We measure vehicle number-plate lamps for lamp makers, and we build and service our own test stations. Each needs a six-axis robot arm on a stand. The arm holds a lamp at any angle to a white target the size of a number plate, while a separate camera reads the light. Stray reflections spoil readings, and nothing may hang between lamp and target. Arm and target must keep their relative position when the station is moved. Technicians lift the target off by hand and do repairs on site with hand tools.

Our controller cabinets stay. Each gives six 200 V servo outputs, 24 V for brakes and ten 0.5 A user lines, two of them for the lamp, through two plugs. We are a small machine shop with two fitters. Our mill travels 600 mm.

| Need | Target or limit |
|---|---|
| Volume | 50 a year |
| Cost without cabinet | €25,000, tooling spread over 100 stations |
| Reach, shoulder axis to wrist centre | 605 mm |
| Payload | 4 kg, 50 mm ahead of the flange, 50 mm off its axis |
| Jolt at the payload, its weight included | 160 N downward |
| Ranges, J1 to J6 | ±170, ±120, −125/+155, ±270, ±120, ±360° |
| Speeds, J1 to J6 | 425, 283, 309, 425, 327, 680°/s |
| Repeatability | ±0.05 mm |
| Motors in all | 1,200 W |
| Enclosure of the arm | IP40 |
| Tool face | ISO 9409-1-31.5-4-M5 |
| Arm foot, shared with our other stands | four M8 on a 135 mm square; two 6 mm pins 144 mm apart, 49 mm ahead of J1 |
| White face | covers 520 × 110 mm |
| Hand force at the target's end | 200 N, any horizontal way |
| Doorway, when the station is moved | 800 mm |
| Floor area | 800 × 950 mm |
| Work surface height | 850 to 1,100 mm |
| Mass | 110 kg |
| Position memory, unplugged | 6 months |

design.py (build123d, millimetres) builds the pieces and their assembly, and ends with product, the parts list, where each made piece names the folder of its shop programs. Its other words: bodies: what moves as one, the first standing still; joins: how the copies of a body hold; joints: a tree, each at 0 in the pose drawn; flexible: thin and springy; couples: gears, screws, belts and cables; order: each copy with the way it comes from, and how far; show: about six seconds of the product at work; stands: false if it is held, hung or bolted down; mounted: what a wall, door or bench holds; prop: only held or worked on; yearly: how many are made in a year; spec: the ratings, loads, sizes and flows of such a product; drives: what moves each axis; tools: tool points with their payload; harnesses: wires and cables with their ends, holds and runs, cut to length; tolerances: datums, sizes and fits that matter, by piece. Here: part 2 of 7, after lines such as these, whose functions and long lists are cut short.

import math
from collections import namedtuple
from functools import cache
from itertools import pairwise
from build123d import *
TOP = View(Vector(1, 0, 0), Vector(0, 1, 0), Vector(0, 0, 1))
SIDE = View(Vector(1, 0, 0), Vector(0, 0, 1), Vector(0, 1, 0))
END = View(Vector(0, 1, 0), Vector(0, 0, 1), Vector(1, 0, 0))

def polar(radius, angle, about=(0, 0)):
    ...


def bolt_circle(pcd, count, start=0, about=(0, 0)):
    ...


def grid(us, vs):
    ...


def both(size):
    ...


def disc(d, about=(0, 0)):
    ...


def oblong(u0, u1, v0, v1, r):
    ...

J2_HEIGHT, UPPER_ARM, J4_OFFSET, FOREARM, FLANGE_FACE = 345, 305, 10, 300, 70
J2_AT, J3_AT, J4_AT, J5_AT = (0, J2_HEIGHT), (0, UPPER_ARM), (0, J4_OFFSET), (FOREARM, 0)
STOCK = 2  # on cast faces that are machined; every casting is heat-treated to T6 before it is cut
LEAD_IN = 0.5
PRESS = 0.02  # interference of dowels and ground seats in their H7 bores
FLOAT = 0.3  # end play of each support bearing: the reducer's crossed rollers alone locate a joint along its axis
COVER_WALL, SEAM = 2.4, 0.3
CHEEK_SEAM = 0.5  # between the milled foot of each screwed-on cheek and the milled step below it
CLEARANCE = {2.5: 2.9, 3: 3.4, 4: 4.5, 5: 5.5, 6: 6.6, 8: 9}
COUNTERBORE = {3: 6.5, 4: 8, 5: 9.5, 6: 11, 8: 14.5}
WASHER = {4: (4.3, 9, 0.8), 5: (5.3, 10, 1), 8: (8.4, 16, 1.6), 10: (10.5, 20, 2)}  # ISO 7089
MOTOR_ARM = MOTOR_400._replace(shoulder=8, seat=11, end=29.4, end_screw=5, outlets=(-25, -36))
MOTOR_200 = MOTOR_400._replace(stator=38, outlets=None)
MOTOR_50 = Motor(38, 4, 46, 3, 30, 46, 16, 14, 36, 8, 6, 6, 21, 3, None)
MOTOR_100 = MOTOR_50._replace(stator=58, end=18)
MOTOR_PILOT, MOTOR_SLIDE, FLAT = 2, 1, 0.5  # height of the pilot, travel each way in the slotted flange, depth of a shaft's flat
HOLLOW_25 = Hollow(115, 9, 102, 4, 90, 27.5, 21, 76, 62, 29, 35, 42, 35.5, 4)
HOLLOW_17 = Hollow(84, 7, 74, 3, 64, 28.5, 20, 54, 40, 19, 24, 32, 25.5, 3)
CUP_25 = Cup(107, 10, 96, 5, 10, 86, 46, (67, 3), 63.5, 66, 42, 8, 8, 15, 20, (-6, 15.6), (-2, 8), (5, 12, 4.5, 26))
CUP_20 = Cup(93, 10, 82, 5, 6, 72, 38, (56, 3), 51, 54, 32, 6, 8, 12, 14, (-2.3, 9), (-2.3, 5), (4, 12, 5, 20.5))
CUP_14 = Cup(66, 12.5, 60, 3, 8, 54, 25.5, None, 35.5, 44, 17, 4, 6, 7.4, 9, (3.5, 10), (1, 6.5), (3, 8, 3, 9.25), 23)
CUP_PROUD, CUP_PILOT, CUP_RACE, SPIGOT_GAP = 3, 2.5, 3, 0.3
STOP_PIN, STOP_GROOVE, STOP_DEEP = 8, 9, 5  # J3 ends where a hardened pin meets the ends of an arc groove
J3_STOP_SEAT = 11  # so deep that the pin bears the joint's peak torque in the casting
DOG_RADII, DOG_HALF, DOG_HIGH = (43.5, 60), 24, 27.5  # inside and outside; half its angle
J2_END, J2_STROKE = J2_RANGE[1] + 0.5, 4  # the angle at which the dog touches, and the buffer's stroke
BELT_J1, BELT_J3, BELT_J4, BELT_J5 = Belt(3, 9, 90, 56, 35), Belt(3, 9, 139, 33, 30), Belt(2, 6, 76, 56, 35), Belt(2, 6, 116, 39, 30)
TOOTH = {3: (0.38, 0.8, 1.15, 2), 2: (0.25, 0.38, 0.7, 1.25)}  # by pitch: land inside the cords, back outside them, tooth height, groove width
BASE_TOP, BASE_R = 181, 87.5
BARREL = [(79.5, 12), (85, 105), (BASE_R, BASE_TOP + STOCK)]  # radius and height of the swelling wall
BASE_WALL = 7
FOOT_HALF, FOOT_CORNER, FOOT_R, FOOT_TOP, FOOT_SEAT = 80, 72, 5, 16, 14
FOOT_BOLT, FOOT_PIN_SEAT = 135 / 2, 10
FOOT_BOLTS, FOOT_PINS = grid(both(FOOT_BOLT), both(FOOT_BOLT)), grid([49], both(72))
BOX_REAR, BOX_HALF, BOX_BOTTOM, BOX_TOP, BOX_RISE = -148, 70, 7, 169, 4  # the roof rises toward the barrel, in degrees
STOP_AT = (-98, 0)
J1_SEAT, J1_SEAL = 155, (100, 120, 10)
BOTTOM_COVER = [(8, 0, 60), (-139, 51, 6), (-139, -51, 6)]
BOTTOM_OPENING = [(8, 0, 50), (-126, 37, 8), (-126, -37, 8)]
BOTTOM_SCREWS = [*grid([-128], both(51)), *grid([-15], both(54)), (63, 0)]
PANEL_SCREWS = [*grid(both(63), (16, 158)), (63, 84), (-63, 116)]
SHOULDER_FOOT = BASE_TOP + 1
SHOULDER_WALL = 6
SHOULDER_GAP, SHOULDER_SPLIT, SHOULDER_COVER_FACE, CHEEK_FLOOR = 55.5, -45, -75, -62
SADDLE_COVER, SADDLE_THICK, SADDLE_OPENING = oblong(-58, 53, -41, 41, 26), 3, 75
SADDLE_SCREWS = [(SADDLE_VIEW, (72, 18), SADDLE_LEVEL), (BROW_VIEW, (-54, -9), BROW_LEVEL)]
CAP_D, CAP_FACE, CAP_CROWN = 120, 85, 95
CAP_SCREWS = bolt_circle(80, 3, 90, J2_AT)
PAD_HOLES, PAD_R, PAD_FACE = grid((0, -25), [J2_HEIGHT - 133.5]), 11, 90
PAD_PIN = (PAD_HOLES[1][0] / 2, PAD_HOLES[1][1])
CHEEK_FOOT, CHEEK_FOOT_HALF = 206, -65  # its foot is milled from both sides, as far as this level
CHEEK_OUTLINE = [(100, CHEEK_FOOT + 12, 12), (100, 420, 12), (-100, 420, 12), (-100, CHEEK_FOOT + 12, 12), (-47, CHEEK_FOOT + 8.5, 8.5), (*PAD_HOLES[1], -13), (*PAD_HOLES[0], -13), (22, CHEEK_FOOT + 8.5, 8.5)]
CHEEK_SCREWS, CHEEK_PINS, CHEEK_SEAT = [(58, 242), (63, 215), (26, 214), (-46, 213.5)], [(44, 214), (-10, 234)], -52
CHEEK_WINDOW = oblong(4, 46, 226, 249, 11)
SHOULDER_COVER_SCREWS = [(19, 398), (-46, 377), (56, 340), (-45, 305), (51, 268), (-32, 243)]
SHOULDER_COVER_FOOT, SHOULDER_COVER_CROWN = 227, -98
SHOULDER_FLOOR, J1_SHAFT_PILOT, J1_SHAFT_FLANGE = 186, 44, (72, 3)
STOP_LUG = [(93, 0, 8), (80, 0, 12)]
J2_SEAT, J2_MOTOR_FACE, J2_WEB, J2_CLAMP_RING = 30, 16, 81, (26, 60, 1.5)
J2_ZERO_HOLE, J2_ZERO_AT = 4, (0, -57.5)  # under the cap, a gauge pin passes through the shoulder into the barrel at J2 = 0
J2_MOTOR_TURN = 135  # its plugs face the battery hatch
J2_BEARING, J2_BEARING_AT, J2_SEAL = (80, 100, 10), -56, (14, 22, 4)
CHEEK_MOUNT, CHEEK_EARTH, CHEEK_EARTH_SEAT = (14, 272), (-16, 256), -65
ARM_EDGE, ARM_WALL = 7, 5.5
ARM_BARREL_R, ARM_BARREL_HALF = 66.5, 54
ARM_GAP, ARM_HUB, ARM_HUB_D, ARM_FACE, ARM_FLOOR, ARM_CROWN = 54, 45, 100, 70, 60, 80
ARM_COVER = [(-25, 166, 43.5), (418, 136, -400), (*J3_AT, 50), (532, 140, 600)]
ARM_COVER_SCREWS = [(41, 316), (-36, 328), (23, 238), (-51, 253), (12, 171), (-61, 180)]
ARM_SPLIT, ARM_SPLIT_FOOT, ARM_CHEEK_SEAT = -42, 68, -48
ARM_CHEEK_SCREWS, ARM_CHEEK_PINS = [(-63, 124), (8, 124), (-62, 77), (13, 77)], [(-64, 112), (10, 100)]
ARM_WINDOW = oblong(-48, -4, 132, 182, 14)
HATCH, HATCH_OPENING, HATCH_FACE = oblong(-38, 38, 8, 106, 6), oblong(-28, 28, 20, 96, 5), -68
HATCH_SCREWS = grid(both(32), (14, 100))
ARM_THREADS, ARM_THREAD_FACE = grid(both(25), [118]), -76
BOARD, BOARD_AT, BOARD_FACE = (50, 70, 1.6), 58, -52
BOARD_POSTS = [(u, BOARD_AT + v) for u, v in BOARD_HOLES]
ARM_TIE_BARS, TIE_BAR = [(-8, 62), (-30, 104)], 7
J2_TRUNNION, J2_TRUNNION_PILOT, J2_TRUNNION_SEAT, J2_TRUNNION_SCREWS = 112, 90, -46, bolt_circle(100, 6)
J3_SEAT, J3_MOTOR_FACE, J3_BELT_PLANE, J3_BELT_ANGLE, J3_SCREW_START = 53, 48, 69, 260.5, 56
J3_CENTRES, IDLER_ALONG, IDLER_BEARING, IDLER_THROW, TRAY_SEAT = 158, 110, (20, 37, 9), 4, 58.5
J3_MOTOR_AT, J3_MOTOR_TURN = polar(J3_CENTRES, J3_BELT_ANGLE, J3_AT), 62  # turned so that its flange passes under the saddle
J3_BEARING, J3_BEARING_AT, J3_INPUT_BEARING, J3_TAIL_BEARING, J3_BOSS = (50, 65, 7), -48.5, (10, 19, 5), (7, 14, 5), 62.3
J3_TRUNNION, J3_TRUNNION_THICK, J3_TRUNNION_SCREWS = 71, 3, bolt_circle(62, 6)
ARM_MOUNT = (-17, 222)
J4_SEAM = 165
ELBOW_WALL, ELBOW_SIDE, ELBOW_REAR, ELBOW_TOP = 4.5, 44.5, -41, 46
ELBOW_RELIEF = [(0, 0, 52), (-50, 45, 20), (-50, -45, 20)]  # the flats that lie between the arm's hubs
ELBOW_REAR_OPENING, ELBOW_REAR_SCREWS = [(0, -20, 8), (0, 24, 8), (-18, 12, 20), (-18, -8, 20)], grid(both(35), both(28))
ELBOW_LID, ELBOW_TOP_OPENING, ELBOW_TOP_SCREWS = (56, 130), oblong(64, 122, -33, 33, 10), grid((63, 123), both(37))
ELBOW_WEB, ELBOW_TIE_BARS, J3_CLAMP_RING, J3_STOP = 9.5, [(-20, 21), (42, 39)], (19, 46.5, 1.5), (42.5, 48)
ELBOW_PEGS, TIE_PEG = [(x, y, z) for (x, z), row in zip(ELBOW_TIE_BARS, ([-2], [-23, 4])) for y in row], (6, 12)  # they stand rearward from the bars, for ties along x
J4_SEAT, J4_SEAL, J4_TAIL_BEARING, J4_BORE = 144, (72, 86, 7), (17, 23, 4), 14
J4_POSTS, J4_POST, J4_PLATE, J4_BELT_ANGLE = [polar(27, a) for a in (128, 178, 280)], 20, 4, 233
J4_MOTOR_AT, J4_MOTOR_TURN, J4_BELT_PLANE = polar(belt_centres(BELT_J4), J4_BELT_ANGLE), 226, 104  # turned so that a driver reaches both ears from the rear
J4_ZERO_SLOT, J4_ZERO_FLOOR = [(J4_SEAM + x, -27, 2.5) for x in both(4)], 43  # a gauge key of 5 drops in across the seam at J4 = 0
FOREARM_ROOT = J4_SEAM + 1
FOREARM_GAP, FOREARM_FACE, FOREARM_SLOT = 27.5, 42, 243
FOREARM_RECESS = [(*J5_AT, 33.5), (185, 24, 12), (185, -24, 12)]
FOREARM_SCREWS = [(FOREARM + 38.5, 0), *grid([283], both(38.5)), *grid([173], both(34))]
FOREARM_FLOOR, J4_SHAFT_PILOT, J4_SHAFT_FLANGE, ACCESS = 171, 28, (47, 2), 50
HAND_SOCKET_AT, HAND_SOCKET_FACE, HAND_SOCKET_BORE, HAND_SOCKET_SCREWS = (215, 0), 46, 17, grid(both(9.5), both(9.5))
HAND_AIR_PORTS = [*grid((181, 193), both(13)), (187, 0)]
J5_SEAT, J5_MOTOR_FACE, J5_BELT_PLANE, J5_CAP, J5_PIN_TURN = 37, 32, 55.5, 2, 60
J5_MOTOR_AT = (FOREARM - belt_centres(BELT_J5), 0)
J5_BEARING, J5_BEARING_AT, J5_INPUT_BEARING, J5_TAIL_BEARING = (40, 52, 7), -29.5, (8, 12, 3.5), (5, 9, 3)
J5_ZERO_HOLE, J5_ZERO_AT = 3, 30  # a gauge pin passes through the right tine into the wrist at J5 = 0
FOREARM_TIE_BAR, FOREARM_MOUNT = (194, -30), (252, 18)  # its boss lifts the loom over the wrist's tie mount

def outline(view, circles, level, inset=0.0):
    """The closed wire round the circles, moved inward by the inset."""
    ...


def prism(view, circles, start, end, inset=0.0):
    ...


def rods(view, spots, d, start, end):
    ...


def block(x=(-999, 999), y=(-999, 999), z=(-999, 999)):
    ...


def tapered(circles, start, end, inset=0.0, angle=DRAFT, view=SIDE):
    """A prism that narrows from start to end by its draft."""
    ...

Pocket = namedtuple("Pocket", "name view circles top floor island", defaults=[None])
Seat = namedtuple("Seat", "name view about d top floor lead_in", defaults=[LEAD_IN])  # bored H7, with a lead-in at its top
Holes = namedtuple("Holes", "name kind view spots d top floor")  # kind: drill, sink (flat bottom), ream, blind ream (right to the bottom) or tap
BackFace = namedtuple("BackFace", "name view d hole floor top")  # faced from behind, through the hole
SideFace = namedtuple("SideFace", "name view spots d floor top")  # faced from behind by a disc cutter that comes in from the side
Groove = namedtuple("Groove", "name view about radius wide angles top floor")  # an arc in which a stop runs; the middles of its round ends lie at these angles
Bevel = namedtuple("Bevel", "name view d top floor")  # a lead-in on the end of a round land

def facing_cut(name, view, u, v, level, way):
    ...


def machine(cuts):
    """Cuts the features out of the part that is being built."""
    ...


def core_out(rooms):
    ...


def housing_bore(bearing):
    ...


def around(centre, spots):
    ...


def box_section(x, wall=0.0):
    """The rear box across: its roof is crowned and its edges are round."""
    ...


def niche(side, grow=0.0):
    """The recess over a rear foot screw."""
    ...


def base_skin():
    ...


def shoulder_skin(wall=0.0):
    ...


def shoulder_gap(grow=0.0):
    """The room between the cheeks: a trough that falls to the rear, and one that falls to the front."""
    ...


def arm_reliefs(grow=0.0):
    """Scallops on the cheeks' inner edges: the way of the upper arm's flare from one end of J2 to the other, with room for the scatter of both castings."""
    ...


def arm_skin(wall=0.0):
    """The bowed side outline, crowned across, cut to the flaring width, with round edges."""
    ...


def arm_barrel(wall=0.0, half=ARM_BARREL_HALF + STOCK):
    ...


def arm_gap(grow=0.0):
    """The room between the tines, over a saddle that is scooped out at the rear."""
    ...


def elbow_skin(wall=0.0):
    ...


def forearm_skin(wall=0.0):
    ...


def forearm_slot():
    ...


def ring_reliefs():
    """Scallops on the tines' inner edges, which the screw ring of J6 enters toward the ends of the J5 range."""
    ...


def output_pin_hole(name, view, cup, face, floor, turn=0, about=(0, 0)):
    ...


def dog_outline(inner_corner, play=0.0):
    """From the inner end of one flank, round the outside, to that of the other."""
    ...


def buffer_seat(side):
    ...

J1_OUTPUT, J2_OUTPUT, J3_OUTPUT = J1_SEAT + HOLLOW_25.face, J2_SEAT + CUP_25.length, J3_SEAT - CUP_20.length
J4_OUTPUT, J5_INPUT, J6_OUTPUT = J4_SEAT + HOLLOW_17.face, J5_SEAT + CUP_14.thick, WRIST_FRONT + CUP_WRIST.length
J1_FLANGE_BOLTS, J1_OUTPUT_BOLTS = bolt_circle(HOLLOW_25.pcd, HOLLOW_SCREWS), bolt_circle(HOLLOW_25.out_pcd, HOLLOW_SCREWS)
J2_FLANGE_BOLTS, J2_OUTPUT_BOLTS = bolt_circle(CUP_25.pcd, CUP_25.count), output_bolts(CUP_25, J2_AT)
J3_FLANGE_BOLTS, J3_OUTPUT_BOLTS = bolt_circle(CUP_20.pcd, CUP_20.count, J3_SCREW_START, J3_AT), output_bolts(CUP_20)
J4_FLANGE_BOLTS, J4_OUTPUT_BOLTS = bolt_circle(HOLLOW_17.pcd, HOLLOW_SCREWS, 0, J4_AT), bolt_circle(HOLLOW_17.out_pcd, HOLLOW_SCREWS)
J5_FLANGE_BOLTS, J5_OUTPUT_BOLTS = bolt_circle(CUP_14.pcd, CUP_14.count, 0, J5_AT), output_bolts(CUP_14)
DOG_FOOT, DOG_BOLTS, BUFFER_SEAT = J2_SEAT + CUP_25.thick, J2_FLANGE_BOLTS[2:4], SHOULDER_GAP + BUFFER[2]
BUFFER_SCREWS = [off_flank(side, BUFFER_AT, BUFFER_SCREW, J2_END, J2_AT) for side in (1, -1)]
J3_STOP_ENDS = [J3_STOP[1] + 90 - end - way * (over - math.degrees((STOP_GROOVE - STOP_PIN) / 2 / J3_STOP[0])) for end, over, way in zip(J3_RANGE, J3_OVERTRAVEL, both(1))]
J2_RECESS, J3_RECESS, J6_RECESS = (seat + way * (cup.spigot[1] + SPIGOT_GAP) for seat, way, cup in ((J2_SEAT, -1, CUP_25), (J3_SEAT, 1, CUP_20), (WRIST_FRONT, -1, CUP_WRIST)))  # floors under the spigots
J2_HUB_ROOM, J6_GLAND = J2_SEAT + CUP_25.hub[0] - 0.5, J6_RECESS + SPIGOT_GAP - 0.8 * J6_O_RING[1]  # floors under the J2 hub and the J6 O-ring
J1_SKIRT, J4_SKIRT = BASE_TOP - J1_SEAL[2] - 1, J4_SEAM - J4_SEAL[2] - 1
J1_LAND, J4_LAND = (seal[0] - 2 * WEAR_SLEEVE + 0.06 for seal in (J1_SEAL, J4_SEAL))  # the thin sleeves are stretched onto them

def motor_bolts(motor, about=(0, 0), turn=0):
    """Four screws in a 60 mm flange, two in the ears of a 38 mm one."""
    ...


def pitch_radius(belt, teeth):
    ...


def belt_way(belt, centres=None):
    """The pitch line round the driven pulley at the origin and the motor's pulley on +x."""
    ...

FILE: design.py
def way_past_idler(belt, centres):
    """The same, with the idler pressed into the belt's back until it is taut."""
    radius = IDLER_BEARING[1] / 2 + TOOTH[belt.pitch][1]
    near, far = radius / 3, radius + pitch_radius(belt, belt.driver)
    while far - near > 0.001:
        aside = (near + far) / 2
        way = [*belt_way(belt, centres), (IDLER_ALONG, aside, -radius)]
        near, far = (aside, far) if outline(TOP, way, 0).length > belt.teeth * belt.pitch else (near, aside)
    return way


# The J1, J4 and J5 belts are tightened by sliding the motor. The J3 motor's screws lie inside the arm, so it sits in a bored pilot and its belt has an idler under the cover.
# The eccentric changes the belt's way by -2.1 to +3.4, against 0.5 for the tolerances of belt and centres and 0.6 for tension and run-in
J3_BELT_WAY = way_past_idler(BELT_J3, J3_CENTRES)
IDLER_AT = polar(J3_BELT_WAY[-1][1], J3_BELT_ANGLE - 90, polar(IDLER_ALONG, J3_BELT_ANGLE, J3_AT))
IDLER_SCREW = polar(IDLER_THROW, J3_BELT_ANGLE, IDLER_AT)
J4_MOTOR_BOLTS = motor_bolts(MOTOR_100, J4_MOTOR_AT, J4_MOTOR_TURN)


@cache
def base_rooms():
    """One hollow, open below, behind and through the deck that carries the J1 reducer"""
    bore, well, deck = HOLLOW_25.body / 2 - STOCK, HOLLOW_25.flange / 2 + 1 - STOCK, J1_SEAT - 11
    low, mid, high = (r - BASE_WALL for r, z in BARREL)
    with BuildPart() as room:
        with BuildSketch(Plane.XZ) as section:
            Polygon((0, FOOT_SEAT), (low, FOOT_SEAT), (mid, BARREL[1][1]), (high, BASE_TOP - 7), (well + 9.5, BASE_TOP - 7), (well + 9.5, deck), (bore, deck), (bore, J1_SEAT + STOCK),
                    (well, J1_SEAT + STOCK), (well, BASE_TOP + 9), (0, BASE_TOP + 9), align=None)
            fillet([v for v in section.vertices() if v.X > 1], 4)
        revolve(axis=Axis.Z)
        add(Solid.make_loft([box_section(BOX_REAR - 9, BASE_WALL), box_section(-28, BASE_WALL)], ruled=True) - prism(TOP, disc(2 * (well + 14)), deck - 3, 200))
        add([niche(1, 6), niche(-1, 6), *rods(END, PANEL_SCREWS, 12, BOX_REAR - 12, BOX_REAR + 13)], mode=Mode.SUBTRACT)
        add(prism(TOP, BOTTOM_OPENING, 0, 20))
        add(prism(TOP, BOTTOM_COVER, -9, BOX_BOTTOM - STOCK, STOCK))
    return [room.part]


BASE_CUTS = [
    facing_cut("mounting face", TOP, both(95), both(95), 0, -1),
    Pocket("bottom cover seat", TOP, BOTTOM_COVER, -1, BOX_BOTTOM),
    Holes("foot holes", "drill", TOP, FOOT_BOLTS, 10, -5, FOOT_TOP + 1),
    Holes("reference holes", "ream", TOP, FOOT_PINS, 6, -1, FOOT_TOP + 1),
    Holes("bottom cover threads", "tap", TOP, BOTTOM_SCREWS, 3, BOX_BOTTOM, BOX_BOTTOM + 9),
    facing_cut("top face", TOP, (-120, 100), both(100), BASE_TOP, 1),
    Seat("J1 seal seat", TOP, (0, 0), J1_SEAL[1], BASE_TOP, BASE_TOP - J1_SEAL[2] - 1),
    Pocket("J1 flange seat", TOP, disc(HOLLOW_25.flange + 2), BASE_TOP - J1_SEAL[2], J1_SEAT),
    Seat("J1 reducer bore", TOP, (0, 0), HOLLOW_25.body, J1_SEAT, J1_SEAT - 13),
    Holes("J1 flange threads", "tap", TOP, J1_FLANGE_BOLTS, 4, J1_SEAT, J1_SEAT - 13),
    Holes("stop screw thread", "tap", TOP, [STOP_AT], 8, BASE_TOP, BASE_TOP - 18),
    facing_cut("panel face", END, both(85), (-8, 186), BOX_REAR, -1),
    Holes("panel threads", "tap", END, PANEL_SCREWS, 4, BOX_REAR, BOX_REAR + 8),
    SideFace("foot screw seats", TOP, [*grid([FOOT_BOLT + 11.9], both(FOOT_BOLT + 11.9)), *grid([-FOOT_BOLT - 1], both(FOOT_BOLT + 16.8))], 50, FOOT_SEAT, FOOT_SEAT + 3),
]


def make_base():
    with BuildPart() as base:
        add(base_skin())
        core_out(base_rooms())
        machine(BASE_CUTS)
    return base.part


@cache
def shoulder_outside():
    with BuildPart() as outside:
        add(shoulder_skin())
        add(tapered(disc(CAP_D + 1, J2_AT), SHOULDER_GAP - 12, CAP_FACE + STOCK))
        for side in (1, -1):
            add(tapered([(*p, PAD_R + 3) for p in PAD_HOLES], side * 60, side * (PAD_FACE + STOCK), angle=5))
        add(Solid.make_loft([outline(TOP, [(x - back, y, r) for x, y, r in STOP_LUG], SHOULDER_FOOT + z, inset) for z, back, inset in ((2, 0, 0), (13, 0.5, 0.3), (22, 5, 1), (29, 14, 2))], ruled=True))
        add(prism(TOP, disc(J1_SEAL[0] + 2 * STOCK), BASE_TOP - J1_SEAL[2] - 1 - STOCK, SHOULDER_FOOT))
        add(tapered(disc(CAP_D - 2, J2_AT), 99, CAP_FACE + STOCK), mode=Mode.SUBTRACT)
    return outside.part


def saddle_skin(inset):
    """The top layer of the fork's floor, which is a cover over the J1 screws."""
    rear, front = shoulder_gap(SADDLE_THICK)
    return prism(TOP, SADDLE_COVER, 200, 300, inset) & (rear + front)


@cache
def shoulder_rooms():
    """The fork, the place of the right cheek, and the hollow foot and left cheek"""
    with BuildPart() as room:
        add(shoulder_skin(SHOULDER_WALL))
        add(block(z=(SHOULDER_FLOOR + STOCK, 300)), mode=Mode.INTERSECT)
        core_out([*shoulder_gap(SHOULDER_WALL + 2), *arm_reliefs(SHOULDER_WALL - 1.5)])
        add(prism(SIDE, disc(2 * (DOG_RADII[1] + SHOULDER_WALL), J2_AT), 40, 99), mode=Mode.SUBTRACT)
        add(block(y=(-99, SHOULDER_SPLIT + 7), z=(CHEEK_FOOT - 6, 400)), mode=Mode.SUBTRACT)
        add(rods(SIDE, CHEEK_SCREWS, 12, -50, SHOULDER_SPLIT + 15), mode=Mode.SUBTRACT)
        add(prism(SIDE, [(*p, 9) for p in PAD_HOLES], 67, 99), mode=Mode.SUBTRACT)
        add([prism(view, disc(10, at), level - 14, level) for view, at, level in SADDLE_SCREWS], mode=Mode.SUBTRACT)
        add(prism(TOP, disc(SADDLE_OPENING), 205, 290))
        add(prism(TOP, disc(J1_SHAFT_PILOT - 2 * STOCK), 160, 195))
        add(prism(TOP, disc(HOLLOW_25.body - STOCK), 160, J1_OUTPUT - 2 - STOCK))
        add(prism(SIDE, CHEEK_WINDOW, -55, -20))
    recess = prism(SIDE, disc(CUP_25.body - STOCK, J2_AT), 50, J2_OUTPUT - CUP_PILOT - STOCK)
    return [*shoulder_gap(), *arm_reliefs(), tapered(CHEEK_OUTLINE, -104, SHOULDER_SPLIT - STOCK, 1.3), saddle_skin(0), room.part, recess]


SHOULDER_CUTS = [
    facing_cut("skirt end", TOP, both(95), both(95), J1_SKIRT, -1),
    Pocket("foot face and seal land", TOP, disc(2 * BASE_R + 8), J1_SKIRT - 1, SHOULDER_FOOT, disc(J1_LAND)),
    Bevel("seal land, lead-in", TOP, J1_LAND, J1_SKIRT, J1_SKIRT + LEAD_IN),
    Pocket("room for the reducer", TOP, disc(HOLLOW_25.body + 2), BASE_TOP - J1_SEAL[2] - 2, J1_OUTPUT - 2),
    Seat("J1 output pilot", TOP, (0, 0), HOLLOW_25.out, J1_OUTPUT - 2, J1_OUTPUT),
    Seat("hollow shaft bore", TOP, (0, 0), J1_SHAFT_PILOT, J1_OUTPUT, SHOULDER_FLOOR + 4),
    BackFace("hollow shaft seat", TOP, J1_SHAFT_FLANGE[0] + 2, J1_SHAFT_PILOT, SHOULDER_FLOOR, SHOULDER_FLOOR + 4),
    Holes("J1 output holes", "drill", TOP, J1_OUTPUT_BOLTS, CLEARANCE[4], J1_OUTPUT, SHOULDER_FLOOR + 3),
    Pocket("cheek seat", SIDE, CHEEK_OUTLINE, -100, SHOULDER_SPLIT),
    Pocket("room for the J2 reducer", SIDE, disc(CUP_25.body + 2, J2_AT), SHOULDER_GAP - 1, J2_OUTPUT - CUP_PILOT),
    Groove("way of the J2 dog", SIDE, J2_AT, DOG_RADII[1] - 8, 18, [90 + a for a in both(J2_END + J2_STROKE + DOG_HALF)], SHOULDER_GAP - 1, J2_OUTPUT - CUP_PILOT),
    *[Pocket("J2 buffer seat", SIDE, buffer_seat(side), SHOULDER_GAP - 1, BUFFER_SEAT) for side in (1, -1)],
    Holes("J2 buffer threads", "tap", SIDE, BUFFER_SCREWS, 3, CAP_FACE, BUFFER_SEAT - 1.2),
    Seat("J2 output pilot", SIDE, J2_AT, CUP_25.out, J2_OUTPUT - CUP_PILOT, J2_OUTPUT),
    output_pin_hole("J2", SIDE, CUP_25, J2_OUTPUT, J2_WEB + 0.5, about=J2_AT),
    Holes("cheek threads", "tap", SIDE, CHEEK_SCREWS, 5, SHOULDER_SPLIT, SHOULDER_SPLIT + 11),
    Holes("cheek pin holes", "ream", SIDE, CHEEK_PINS, 4 - PRESS, SHOULDER_SPLIT, SHOULDER_SPLIT + 4),
    Pocket("cap seat", SIDE, disc(CAP_D + 2, J2_AT), 99, CAP_FACE),
    Pocket("J2 screw seat", SIDE, disc(62, J2_AT), CAP_FACE + 1, J2_WEB),
    Pocket("way to the wave generator", SIDE, disc(CUP_25.centre, J2_AT), J2_WEB + 1, J2_OUTPUT - 1),
    Holes("J2 output holes", "drill", SIDE, J2_OUTPUT_BOLTS, CLEARANCE[CUP_25.out_screw], J2_WEB, J2_OUTPUT - 1),
    Holes("J2 zero hole", "ream", SIDE, around(J2_AT, [J2_ZERO_AT]), J2_ZERO_HOLE, CAP_FACE, SHOULDER_GAP - 0.5),
    Holes("cap threads", "tap", SIDE, CAP_SCREWS, 3, CAP_FACE, CAP_FACE - 7),
    *[Pocket("pad face", SIDE, [(*p, PAD_R + 3) for p in PAD_HOLES], side * 99, side * PAD_FACE) for side in (1, -1)],
    *[Holes("accessory threads", "tap", SIDE, PAD_HOLES, 8, side * PAD_FACE, side * (PAD_FACE - 16)) for side in (1, -1)],
    Holes("accessory pin hole", "drill", SIDE, [PAD_PIN], 6, -PAD_FACE, 8 - PAD_FACE),
    *[Holes("saddle cover thread", "tap", view, [at], 3, level - SADDLE_THICK + 0.5, level - SADDLE_THICK - 7) for view, at, level in SADDLE_SCREWS],
]


def make_shoulder():
    with BuildPart() as shoulder:
        add(shoulder_outside())
        core_out(shoulder_rooms())
        machine(SHOULDER_CUTS)
    return shoulder.part


@cache
def shoulder_cheek_outside():
    with BuildPart() as outside:
        add(shoulder_skin())
        add(tapered(CHEEK_OUTLINE, SHOULDER_SPLIT + STOCK, -110, -STOCK, 1), mode=Mode.INTERSECT)
        add(tapered(oblong(-110, 110, SHOULDER_COVER_FOOT + 1, 440, 5), -110, SHOULDER_COVER_FACE - STOCK), mode=Mode.SUBTRACT)
    return outside.part


@cache
def shoulder_cheek_rooms():
    """The cable way from the foot to the J2 trunnion"""
    with BuildPart() as room:
        add(shoulder_skin(SHOULDER_WALL))
        add(block(y=(-90, CHEEK_FLOOR), z=(SHOULDER_COVER_FOOT + 6, 330)), mode=Mode.INTERSECT)
        core_out(arm_reliefs(SHOULDER_WALL - 1.5))
        add(prism(SIDE, disc(J2_BEARING[1] + 12, J2_AT), -50, -69), mode=Mode.SUBTRACT)
        add(prism(SIDE, disc(J2_BEARING[1] + 10, J2_AT), -69, -90))
        add([*rods(SIDE, SHOULDER_COVER_SCREWS, 12, -50, -99), *rods(SIDE, [CHEEK_MOUNT], 18, -50, CHEEK_FLOOR - 2.5), *rods(SIDE, [CHEEK_EARTH], 12, -50, CHEEK_EARTH_SEAT - STOCK)], mode=Mode.SUBTRACT)
        add([prism(SIDE, CHEEK_WINDOW, -35, -70), prism(SIDE, disc(J2_BEARING[1] - 10, J2_AT), -50, -80)])
    return [*shoulder_gap(), *arm_reliefs(), room.part]


def under_cheek():
    """The room under the cheek's foot, which arches over the accessory pad."""
    band = oblong(-100, 110, CHEEK_FOOT - 17, CHEEK_FOOT + CHEEK_SEAM, 8.5)
    return [*band[:2], *((x, z, CHEEK_SEAM - r) for x, z, r in reversed(CHEEK_OUTLINE[4:])), *band[2:]]


SHOULDER_CHEEK_CUTS = [
    facing_cut("joint face", SIDE, both(95), (195, 330), SHOULDER_SPLIT, 1),
    Pocket("foot, inner half", SIDE, under_cheek(), SHOULDER_SPLIT + 1, CHEEK_FOOT_HALF - 0.5),
    Pocket("foot, outer half", SIDE, under_cheek(), -99, CHEEK_FOOT_HALF + 0.5),
    Seat("J2 bearing seat", SIDE, J2_AT, housing_bore(J2_BEARING), -SHOULDER_GAP, J2_BEARING_AT - J2_BEARING[2] - FLOAT),
    Pocket("bearing shoulder", SIDE, disc(J2_BEARING[1] - 6, J2_AT), J2_BEARING_AT - J2_BEARING[2] + 1, -70),
    Holes("screw holes", "drill", SIDE, CHEEK_SCREWS, CLEARANCE[5], SHOULDER_SPLIT, CHEEK_SEAT - 1),
    Holes("pin holes", "ream", SIDE, CHEEK_PINS, 4.1, SHOULDER_SPLIT, SHOULDER_SPLIT - 7),  # the bearing centres the cheek, and the pins only clock it
    facing_cut("cover face", SIDE, both(95), (SHOULDER_COVER_FOOT, 425), SHOULDER_COVER_FACE, -1),
    Holes("screw seats", "sink", SIDE, CHEEK_SCREWS[:-1], COUNTERBORE[5], -90, CHEEK_SEAT),
    Pocket("rear screw seat", SIDE, [(CHEEK_SCREWS[-1][0] - back, CHEEK_SCREWS[-1][1] + back / 2, COUNTERBORE[5] / 2) for back in (0, 14)], -90, CHEEK_SEAT),
    Holes("cover threads", "tap", SIDE, SHOULDER_COVER_SCREWS, 3, SHOULDER_COVER_FACE, SHOULDER_COVER_FACE + 7),
    Pocket("tie mount seat", SIDE, disc(20, CHEEK_MOUNT), CHEEK_FLOOR - 4, CHEEK_FLOOR - 1),
    Holes("tie mount thread", "tap", SIDE, [CHEEK_MOUNT], 3, CHEEK_FLOOR - 1, CHEEK_FLOOR + 4),
    Pocket("earth seat", SIDE, disc(20, CHEEK_EARTH), CHEEK_EARTH_SEAT - 3, CHEEK_EARTH_SEAT),
    Holes("earth thread", "tap", SIDE, [CHEEK_EARTH], 4, CHEEK_EARTH_SEAT, CHEEK_EARTH_SEAT + 6.2),
]


def make_shoulder_cheek():
    with BuildPart() as cheek:
        add(shoulder_cheek_outside())
        core_out(shoulder_cheek_rooms())
        machine(SHOULDER_CHEEK_CUTS)
    return cheek.part

@cache
def upper_arm_outside():
    with BuildPart() as outside:
        add(arm_skin())
        add([tapered(ARM_COVER[:1], side * 50, side * (ARM_FACE + 4)) for side in (1, -1)])
        add(block(y=both(ARM_FACE + STOCK)), mode=Mode.INTERSECT)
        add(arm_barrel())
        add([prism(END, HATCH, -58, HATCH_FACE - STOCK), *rods(END, ARM_THREADS, 11, -70, ARM_THREAD_FACE - STOCK)])
    return outside.part


@cache
def arm_hollow():
    """The room for the J2 and J3 motors, with the bars that carry the board and the loom"""
    with BuildPart() as room:
        add(arm_skin(ARM_WALL))
        add(block(y=both(55), z=(25, 225)), mode=Mode.INTERSECT)
        add(arm_gap(ARM_WALL), mode=Mode.SUBTRACT)
        add(prism(SIDE, disc(2 * (ARM_BARREL_R - ARM_WALL - 0.5)), -40, 40))
        add([prism(SIDE, disc(2 * ARM_BARREL_R - 10), J2_MOTOR_FACE - STOCK, 70), prism(SIDE, disc(2 * ARM_BARREL_R - 4), J2_TRUNNION_SEAT + 9, -70)], mode=Mode.SUBTRACT)
        add([block(y=(J3_MOTOR_FACE - STOCK, 70), z=(106, 240)), prism(SIDE, disc(2 * (DOG_RADII[1] + ARM_WALL)), DOG_FOOT - ARM_WALL, 70)], mode=Mode.SUBTRACT)
        add([prism(END, HATCH, -90, HATCH_FACE + 6, -1.5), *rods(END, ARM_THREADS, 11, -90, ARM_THREAD_FACE + 13)], mode=Mode.SUBTRACT)
        for (x, z), d in [*((s, 13) for s in ARM_CHEEK_SCREWS), *((s, 10) for s in ARM_CHEEK_PINS)]:
            add(prism(SIDE, [(x, z, d / 2), (x + math.copysign(14, x), z, d / 2)], -70, ARM_SPLIT + 12), mode=Mode.SUBTRACT)
        add(prism(END, HATCH_OPENING, -90, -50))
        add([prism(SIDE, oblong(BOARD_FACE + 3, BOARD_FACE + 8, z - 5.5, z + 5.5, 1), -60, 60) for y, z in BOARD_POSTS[:2]], mode=Mode.SUBTRACT)
        add(rods(END, BOARD_POSTS, 8, BOARD_FACE - STOCK, BOARD_FACE + 5), mode=Mode.SUBTRACT)
        add(rods(SIDE, ARM_TIE_BARS, TIE_BAR, ARM_SPLIT + 4, 60), mode=Mode.SUBTRACT)
        add(prism(SIDE, disc(J2_TRUNNION_PILOT - 2 * STOCK), -70, -20))
    return room.part


def tine_rooms(side):
    """The fork's gap round a tine's hub, and the tray under its cover."""
    bosses = [tapered([(x, z, 5), (x + math.copysign(8, x + 15), z, 5)], side * 55, side * 80) for x, z in ARM_COVER_SCREWS]
    tray = tapered(ARM_COVER, side * (ARM_FACE + 4), side * ARM_FLOOR, 4) - bosses
    return [arm_gap() - tapered(disc(ARM_HUB_D, J3_AT), side * 60, side * (ARM_HUB - STOCK)), tray]


@cache
def upper_arm_rooms():
    gap, tray = tine_rooms(1)
    return [gap, tray - tapered(disc(32, J3_AT), ARM_FLOOR - 1, J3_BOSS + STOCK, angle=10), block(y=(-99, ARM_SPLIT - STOCK), z=(ARM_SPLIT_FOOT + STOCK, 400)), arm_hollow(), prism(END, HATCH, HATCH_FACE - STOCK - 0.5, -90, 1.5),
            tapered(disc(CUP_25.flange - 2 * STOCK), 60, J2_SEAT + STOCK), prism(SIDE, disc(CUP_20.flange - 2 * STOCK, J3_AT), 40, J3_SEAT - STOCK),
            prism(SIDE, disc(MOTOR_200.pilot - 2 * STOCK, J3_MOTOR_AT), 40, 65)]


UPPER_ARM_CUTS = [
    facing_cut("cover face", SIDE, (-90, 70), (110, 370), ARM_FACE, 1),
    Pocket("barrel end", SIDE, disc(2 * ARM_BARREL_R + 4), 60, ARM_BARREL_HALF),
    Pocket("J2 flange seat", SIDE, disc(CUP_25.flange + 0.6), ARM_BARREL_HALF + 1, J2_SEAT),
    Seat("J2 reducer pilot", SIDE, (0, 0), CUP_25.spigot[0], J2_SEAT, J2_RECESS),
    Pocket("room for the J2 hub", SIDE, disc(30), J2_RECESS + 1, J2_HUB_ROOM),
    Seat("J2 seal seat", SIDE, (0, 0), J2_SEAL[1], J2_HUB_ROOM, J2_HUB_ROOM - J2_SEAL[2]),
    Holes("J2 flange threads", "tap", SIDE, J2_FLANGE_BOLTS, 5, J2_SEAT, J2_MOTOR_FACE - STOCK - 2),
    Pocket("seat of the J2 dog", SIDE, dog_outline(3.2), ARM_BARREL_HALF + 1, DOG_FOOT - 0.5),
    Holes("J2 zero hole", "ream", SIDE, [J2_ZERO_AT], J2_ZERO_HOLE, ARM_BARREL_HALF, ARM_BARREL_HALF - 6),
    Pocket("J3 input boss", SIDE, disc(36, J3_AT), J3_BOSS + 3, J3_BOSS),
    Pocket("idler seat", SIDE, disc(IDLER_BEARING[0] + 2 * IDLER_THROW + 5, IDLER_SCREW), ARM_FLOOR + 1, TRAY_SEAT),
    Holes("idler thread", "tap", SIDE, [IDLER_SCREW], 5, TRAY_SEAT, TRAY_SEAT - 11),
    Pocket("room for the J3 motor pulley", SIDE, disc(MOTOR_200.pilot + 2, J3_MOTOR_AT), ARM_FACE + 1, J3_MOTOR_FACE + 4),
    Seat("J3 motor pilot", SIDE, J3_MOTOR_AT, MOTOR_200.pilot, J3_MOTOR_FACE + 4, J3_MOTOR_FACE - 1, lead_in=0),
    Holes("J3 screw seats", "sink", SIDE, J3_FLANGE_BOLTS, WASHER[CUP_20.screw][1] + 1, ARM_FACE + 1, TRAY_SEAT),
    Holes("J3 flange holes", "drill", SIDE, J3_FLANGE_BOLTS, CLEARANCE[CUP_20.screw], TRAY_SEAT, J3_SEAT - 1),
    Holes("cover threads", "tap", SIDE, ARM_COVER_SCREWS, 3, ARM_FACE, ARM_FACE - 7),
    Pocket("cheek seat", SIDE, oblong(-95, 55, ARM_SPLIT_FOOT, 235, 10.5), -80, ARM_SPLIT),
    Pocket("barrel end", SIDE, disc(2 * ARM_BARREL_R + 4), -60, -ARM_BARREL_HALF),
    Pocket("J2 trunnion seat", SIDE, disc(J2_TRUNNION + 1), -ARM_BARREL_HALF - 1, J2_TRUNNION_SEAT),
    Seat("J2 trunnion pilot", SIDE, (0, 0), J2_TRUNNION_PILOT, J2_TRUNNION_SEAT, J2_TRUNNION_SEAT + 4),
    Pocket("J2 motor face", SIDE, disc(82), J2_MOTOR_FACE - 4, J2_MOTOR_FACE),
    Seat("J2 motor pilot", SIDE, (0, 0), MOTOR_ARM.pilot, J2_MOTOR_FACE, J2_MOTOR_FACE + MOTOR_PILOT + 0.5),
    Seat("J2 datum bore", SIDE, (0, 0), J2_SEAL[1] - 4, J2_MOTOR_FACE + MOTOR_PILOT + 0.5, J2_SEAT + STOCK + 1, lead_in=0),  # the reducer's side is clocked in on it; it ends as the seal's shoulder
    Holes("J2 motor threads", "tap", SIDE, motor_bolts(MOTOR_ARM, turn=J2_MOTOR_TURN), 4, J2_MOTOR_FACE, J2_MOTOR_FACE + 8.3),
    Pocket("J3 motor face", SIDE, [(*corner, 8.3) for corner in bolt_circle(63.4, 4, J3_MOTOR_TURN + 45, J3_MOTOR_AT)], J3_MOTOR_FACE - 4, J3_MOTOR_FACE),
    Pocket("hub face", SIDE, disc(ARM_HUB_D + 6, J3_AT), ARM_HUB - 4, ARM_HUB),
    Pocket("J3 flange seat", SIDE, disc(CUP_20.flange + 0.6, J3_AT), ARM_HUB - 1, J3_SEAT),
    Seat("J3 reducer pilot", SIDE, J3_AT, CUP_20.spigot[0], J3_SEAT, J3_RECESS),
    Seat("J3 input bearing seat", SIDE, J3_AT, housing_bore(J3_INPUT_BEARING), J3_RECESS, J3_RECESS + J3_INPUT_BEARING[2]),
    Pocket("J3 input hole", SIDE, disc(J3_INPUT_BEARING[1] - 2.5, J3_AT), J3_RECESS + 4, J3_BOSS + 1),
    Holes("J2 trunnion threads", "tap", SIDE, J2_TRUNNION_SCREWS, 4, J2_TRUNNION_SEAT, J2_TRUNNION_SEAT + 11),
    Holes("cheek threads", "tap", SIDE, ARM_CHEEK_SCREWS, 5, ARM_SPLIT, ARM_SPLIT + 14),
    Holes("cheek pin holes", "ream", SIDE, ARM_CHEEK_PINS, 4 - PRESS, ARM_SPLIT, ARM_SPLIT + 4),
    Holes("J3 motor threads", "tap", SIDE, motor_bolts(MOTOR_200, J3_MOTOR_AT, J3_MOTOR_TURN), 4, J3_MOTOR_FACE, J3_MOTOR_FACE + 8),
    Pocket("hatch seat", END, [(u, v, r + SEAM) for u, v, r in HATCH], -80, HATCH_FACE),
    Holes("accessory faces", "sink", END, ARM_THREADS, 14, -80, ARM_THREAD_FACE),
    Holes("board seats", "sink", END, BOARD_POSTS, 11, BOARD_FACE - 3, BOARD_FACE),
    Holes("hatch threads", "tap", END, HATCH_SCREWS, 3, HATCH_FACE, HATCH_FACE + 7.5),
    Holes("board threads", "tap", END, BOARD_POSTS, 3, BOARD_FACE, BOARD_FACE + 9.5),
    Holes("accessory threads", "tap", END, ARM_THREADS, 4, ARM_THREAD_FACE, ARM_THREAD_FACE + 8),
]


def make_upper_arm():
    with BuildPart() as arm:
        add(upper_arm_outside())
        core_out(upper_arm_rooms())
        machine(UPPER_ARM_CUTS)
    return arm.part


@cache
def arm_cheek_outside():
    return upper_arm_outside() & tapered(oblong(-110, 110, ARM_SPLIT_FOOT + CHEEK_SEAM - STOCK, 400, 5), ARM_SPLIT + STOCK, -90, angle=1)


@cache
def arm_cheek_rooms():
    gap, tray = tine_rooms(-1)
    return [gap, tray - tapered(disc(18, ARM_MOUNT), -55, -ARM_FLOOR - 2.5), arm_hollow(), prism(SIDE, ARM_WINDOW, -50, -65), prism(SIDE, disc(J3_BEARING[1] - 8, J3_AT), -40, -65)]


ARM_CHEEK_CUTS = [
    facing_cut("joint face", SIDE, (-95, 55), (55, 235), ARM_SPLIT, 1),
    Pocket("foot", SIDE, oblong(-95, 55, ARM_SPLIT_FOOT - 17, ARM_SPLIT_FOOT + CHEEK_SEAM, 8.5), ARM_SPLIT + 1, -ARM_BARREL_HALF - 3),
    Pocket("hub face", SIDE, disc(ARM_HUB_D + 6, J3_AT), 4 - ARM_HUB, -ARM_HUB),
    Pocket("room for the trunnion's flange", SIDE, disc(J3_TRUNNION + 2, J3_AT), 1 - ARM_HUB, J3_BEARING_AT + FLOAT),
    Seat("J3 bearing seat", SIDE, J3_AT, housing_bore(J3_BEARING), J3_BEARING_AT + FLOAT, J3_BEARING_AT - J3_BEARING[2] - FLOAT),
    Groove("J3 stop groove", SIDE, J3_AT, J3_STOP[0], STOP_GROOVE, J3_STOP_ENDS, 1 - ARM_HUB, -ARM_HUB - STOP_DEEP),
    Pocket("bearing shoulder", SIDE, disc(J3_BEARING[1] - 4, J3_AT), J3_BEARING_AT - J3_BEARING[2] + 1, -ARM_FLOOR - 1),
    Holes("screw holes", "drill", SIDE, ARM_CHEEK_SCREWS, CLEARANCE[5], ARM_SPLIT, ARM_CHEEK_SEAT - 1),
    Holes("pin holes", "ream", SIDE, ARM_CHEEK_PINS, 4.1, ARM_SPLIT, ARM_SPLIT - 7),  # the bearing centres the cheek, and the pins only clock it
    facing_cut("cover face", SIDE, (-90, 70), (110, 370), -ARM_FACE, -1),
    Holes("screw seats", "sink", SIDE, ARM_CHEEK_SCREWS, COUNTERBORE[5], -ARM_FACE - 1, ARM_CHEEK_SEAT),
    Holes("cover threads", "tap", SIDE, ARM_COVER_SCREWS, 3, -ARM_FACE, 7 - ARM_FACE),
    Pocket("tie mount seat", SIDE, disc(20, ARM_MOUNT), -ARM_FLOOR - 4, -ARM_FLOOR - 1),
    Holes("tie mount thread", "tap", SIDE, [ARM_MOUNT], 3, -ARM_FLOOR - 1, 3.8 - ARM_FLOOR),
]


def make_arm_cheek():
    with BuildPart() as cheek:
        add(arm_cheek_outside())
        core_out(arm_cheek_rooms())
        machine(ARM_CHEEK_CUTS)
    return cheek.part


@cache
def elbow_outside():
    return elbow_skin() - [tapered(ELBOW_RELIEF, side * 60, side * (ELBOW_SIDE + STOCK), 1) for side in (1, -1)]


@cache
def elbow_rooms():
    """The room for the J4 motor, between the J3 web and the J4 bulkhead"""
    with BuildPart() as room:
        add(elbow_skin(ELBOW_WALL))
        add(block(x=(ELBOW_REAR + 8, J4_SEAT - 9)), mode=Mode.INTERSECT)
        add([prism(SIDE, ELBOW_RELIEF, side * (ELBOW_SIDE - 5), side * 60, -5) for side in (1, -1)], mode=Mode.SUBTRACT)
        add([prism(SIDE, disc(CUP_20.body + 12), ELBOW_WEB - STOCK, 60), prism(SIDE, disc(CUP_20.flange + 12), J3_SEAT - CUP_20.thick - 6, 60)], mode=Mode.SUBTRACT)
        add(block(x=(ELBOW_LID[0] - 4, J4_SEAT), z=(ELBOW_TOP - 6, 70)), mode=Mode.SUBTRACT)
        add([*rods(SIDE, ELBOW_TIE_BARS, TIE_BAR, -55, 55), *rods(SIDE, [polar(*J3_STOP)], 2 * STOP_PIN, -50, J3_STOP_SEAT + 4 - ELBOW_SIDE)], mode=Mode.SUBTRACT)
        add([prism(END, disc(TIE_PEG[0], (y, z)), x, x - TIE_PEG[1]) for x, y, z in ELBOW_PEGS], mode=Mode.SUBTRACT)
        add([prism(END, ELBOW_REAR_OPENING, -70, -30), prism(TOP, ELBOW_TOP_OPENING, 30, 70), prism(SIDE, disc(J3_BEARING[0] - 2 * STOCK), -60, -30)])
        add([prism(END, disc(HOLLOW_17.body - 2 * STOCK, J4_AT), J4_SEAT - 20, J4_SEAM), prism(END, disc(HOLLOW_17.flange - 2 * STOCK, J4_AT), J4_SEAT + STOCK, J4_SEAM + 9)])
    return [room.part, block(x=(-99, ELBOW_REAR - STOCK)), block(x=(ELBOW_LID[0] + STOCK, ELBOW_LID[1] - STOCK), z=(ELBOW_TOP + STOCK, 99)),
            tapered(disc(CUP_20.body - STOCK), 50, J3_OUTPUT + CUP_PILOT + STOCK)]


ELBOW_CUTS = [
    *[Pocket("hub flat", SIDE, ELBOW_RELIEF, side * 56, side * ELBOW_SIDE) for side in (1, -1)],
    Pocket("room for the J3 flange", SIDE, disc(CUP_20.flange + 2), ELBOW_SIDE + 1, J3_SEAT - CUP_20.thick - 0.5),
    Pocket("room for the J3 reducer", SIDE, disc(CUP_20.body + 2), ELBOW_SIDE + 1, J3_OUTPUT + CUP_PILOT),
    Seat("J3 output pilot", SIDE, (0, 0), CUP_20.out, J3_OUTPUT + CUP_PILOT, J3_OUTPUT),
    Holes("J3 output holes", "drill", SIDE, J3_OUTPUT_BOLTS, CLEARANCE[CUP_20.out_screw], J3_OUTPUT, ELBOW_WEB - 3),
    output_pin_hole("J3", SIDE, CUP_20, J3_OUTPUT, ELBOW_WEB - 0.5),
    Seat("J3 trunnion seat", SIDE, (0, 0), J3_BEARING[0], -ELBOW_SIDE, 6 - ELBOW_SIDE),
    Holes("J3 trunnion threads", "tap", SIDE, J3_TRUNNION_SCREWS, 3, -ELBOW_SIDE, 6.2 - ELBOW_SIDE),
    Holes("J3 stop pin hole", "ream", SIDE, [polar(*J3_STOP)], STOP_PIN - PRESS, -ELBOW_SIDE, J3_STOP_SEAT - ELBOW_SIDE),
    Pocket("J3 screw seat", SIDE, disc(47), ELBOW_WEB - 4, ELBOW_WEB),
    facing_cut("front face", END, both(70), (-50, 70), J4_SEAM, 1),
    Seat("J4 seal seat", END, J4_AT, J4_SEAL[1], J4_SEAM, J4_SKIRT),
    Pocket("J4 flange seat", END, disc(HOLLOW_17.flange + 0.3, J4_AT), J4_SKIRT + 1, J4_SEAT),
    Seat("J4 reducer bore", END, J4_AT, HOLLOW_17.body, J4_SEAT, J4_SEAT - HOLLOW_17.depth - 1),
    Holes("J4 flange threads", "tap", END, J4_FLANGE_BOLTS, 3, J4_SEAT, J4_SEAT - 6.5),
    facing_cut("rear cover face", END, both(60), both(55), ELBOW_REAR, -1),
    Holes("rear cover threads", "tap", END, ELBOW_REAR_SCREWS, 3, ELBOW_REAR, ELBOW_REAR + 9.5),
    *[Pocket("way for the driver", END, disc(7.5, at), ELBOW_REAR - 1, ELBOW_REAR + 9) for at in around(J4_AT, [*J4_MOTOR_BOLTS, J4_POSTS[0]])],
    facing_cut("top cover face", TOP, ELBOW_LID, both(70), ELBOW_TOP, 1),
    Holes("top cover threads", "tap", TOP, ELBOW_TOP_SCREWS, 3, ELBOW_TOP, ELBOW_TOP - 7.5),
    Pocket("J4 zero slot", TOP, J4_ZERO_SLOT, J4_OFFSET + J4_ZERO_FLOOR + 4, J4_OFFSET + J4_ZERO_FLOOR),
]


def make_elbow():
    with BuildPart() as elbow:
        add(elbow_outside())
        core_out(elbow_rooms())
        machine(ELBOW_CUTS)
    return elbow.part


@cache
def forearm_outside():
    with BuildPart() as outside:
        add(forearm_skin())
        add(block(y=both(FOREARM_FACE + STOCK)), mode=Mode.INTERSECT)
        add(prism(END, disc(J4_SEAL[0] + 2 * STOCK), J4_SEAM - J4_SEAL[2] - 1 - STOCK, FOREARM_ROOT))
        add(tapered(oblong(173, 233, -22, 22, 8), 40, HAND_SOCKET_FACE + STOCK, angle=12, view=TOP))
    return outside.part


@cache
def forearm_rooms():
    """The wrist's slot, a tray on each side, and the room for the J5 motor"""
    motor_room = prism(SIDE, oblong(FOREARM_FLOOR + STOCK + 0.5, FOREARM_SLOT - 4, -34, 34, 12), -50, J5_MOTOR_FACE - STOCK) - rods(TOP, [FOREARM_TIE_BAR], TIE_BAR - 1, -50, 50)
    cable_tray = tapered(FOREARM_RECESS, -46, J5_BEARING_AT - J5_BEARING[2]) - tapered(disc(14, FOREARM_MOUNT), -30, -50)
    return [forearm_slot(), *ring_reliefs(), tapered(FOREARM_RECESS, 46, J5_SEAT + STOCK, 1.5), cable_tray, motor_room,
            prism(END, disc(ACCESS), 230, 250), prism(END, disc(J4_SHAFT_PILOT - 2 * STOCK), 150, 180), prism(END, disc(HOLLOW_17.body - STOCK), 150, J4_OUTPUT - 2 - STOCK)]


FOREARM_CUTS = [
    *[facing_cut("cover face", SIDE, (150, 360), both(60), side * FOREARM_FACE, side) for side in (1, -1)],
    Pocket("belt tray", SIDE, FOREARM_RECESS, FOREARM_FACE + 1, J5_SEAT),
    Seat("J5 reducer bore", SIDE, J5_AT, CUP_14.body, J5_SEAT, FOREARM_GAP - 1),
    Pocket("J5 motor hole", SIDE, disc(MOTOR_50.pilot + 2 * MOTOR_SLIDE, J5_MOTOR_AT), J5_SEAT + 1, J5_MOTOR_FACE - 3),
    Holes("J5 flange and motor threads", "tap", SIDE, J5_FLANGE_BOLTS + motor_bolts(MOTOR_50, J5_MOTOR_AT), 3, J5_SEAT, FOREARM_GAP - 2),
    Seat("J5 bearing seat", SIDE, J5_AT, housing_bore(J5_BEARING), J5_BEARING_AT - J5_BEARING[2], J5_BEARING_AT + FLOAT),
    Pocket("bearing shoulder", SIDE, disc(J5_BEARING[1] - 3, J5_AT), J5_BEARING_AT - 1, 1 - FOREARM_GAP),
    Holes("J5 zero hole", "ream", SIDE, [(FOREARM + J5_ZERO_AT, 0)], J5_ZERO_HOLE, J5_BEARING_AT - J5_BEARING[2], 1 - FOREARM_GAP),
    Pocket("J5 motor face", SIDE, oblong(J5_MOTOR_AT[0] - 20, J5_MOTOR_AT[0] + 20, *both(27.5), 19), J5_MOTOR_FACE - 4, J5_MOTOR_FACE),
    *[Holes("cover threads", "tap", SIDE, FOREARM_SCREWS, 3, side * FOREARM_FACE, side * (FOREARM_FACE - 6.5)) for side in (1, -1)],
    Holes("tie mount thread", "tap", SIDE, [FOREARM_MOUNT], 3, -FOREARM_FACE, 6.5 - FOREARM_FACE),
    facing_cut("skirt end", END, both(48), both(48), J4_SKIRT, -1),
    Pocket("root face and seal land", END, disc(130), J4_SKIRT - 1, FOREARM_ROOT, disc(J4_LAND)),
    Bevel("seal land, lead-in", END, J4_LAND, J4_SKIRT, J4_SKIRT + LEAD_IN),
    Pocket("room for the reducer", END, disc(HOLLOW_17.body + 1.5), J4_SEAM - J4_SEAL[2] - 2, J4_OUTPUT - 2),
    Seat("J4 output pilot", END, (0, 0), HOLLOW_17.out, J4_OUTPUT - 2, J4_OUTPUT),
    Seat("hollow shaft bore", END, (0, 0), J4_SHAFT_PILOT, J4_OUTPUT, FOREARM_FLOOR + 4),
    BackFace("hollow shaft seat", END, J4_SHAFT_FLANGE[0] + 1, J4_SHAFT_PILOT, FOREARM_FLOOR, FOREARM_FLOOR + 4),
    Holes("J4 output holes", "drill", END, J4_OUTPUT_BOLTS, CLEARANCE[3], J4_OUTPUT, FOREARM_FLOOR + 3),
    facing_cut("socket face", TOP, (163, 243), both(32), HAND_SOCKET_FACE, 1),
    Pocket("socket bore", TOP, disc(HAND_SOCKET_BORE, HAND_SOCKET_AT), HAND_SOCKET_FACE + 1, HAND_SOCKET_FACE - 14),
    Holes("socket threads", "tap", TOP, around(HAND_SOCKET_AT, HAND_SOCKET_SCREWS), 3, HAND_SOCKET_FACE, HAND_SOCKET_FACE - 7.5),
    Pocket("J4 zero slot", TOP, J4_ZERO_SLOT, J4_ZERO_FLOOR + 4, J4_ZERO_FLOOR),
    Holes("air port threads", "tap", TOP, HAND_AIR_PORTS, 5, HAND_SOCKET_FACE, HAND_SOCKET_FACE - 8),
]


def make_forearm():
    with BuildPart() as forearm:
        add(forearm_outside())
        core_out(forearm_rooms())
        machine(FOREARM_CUTS)
    return forearm.part
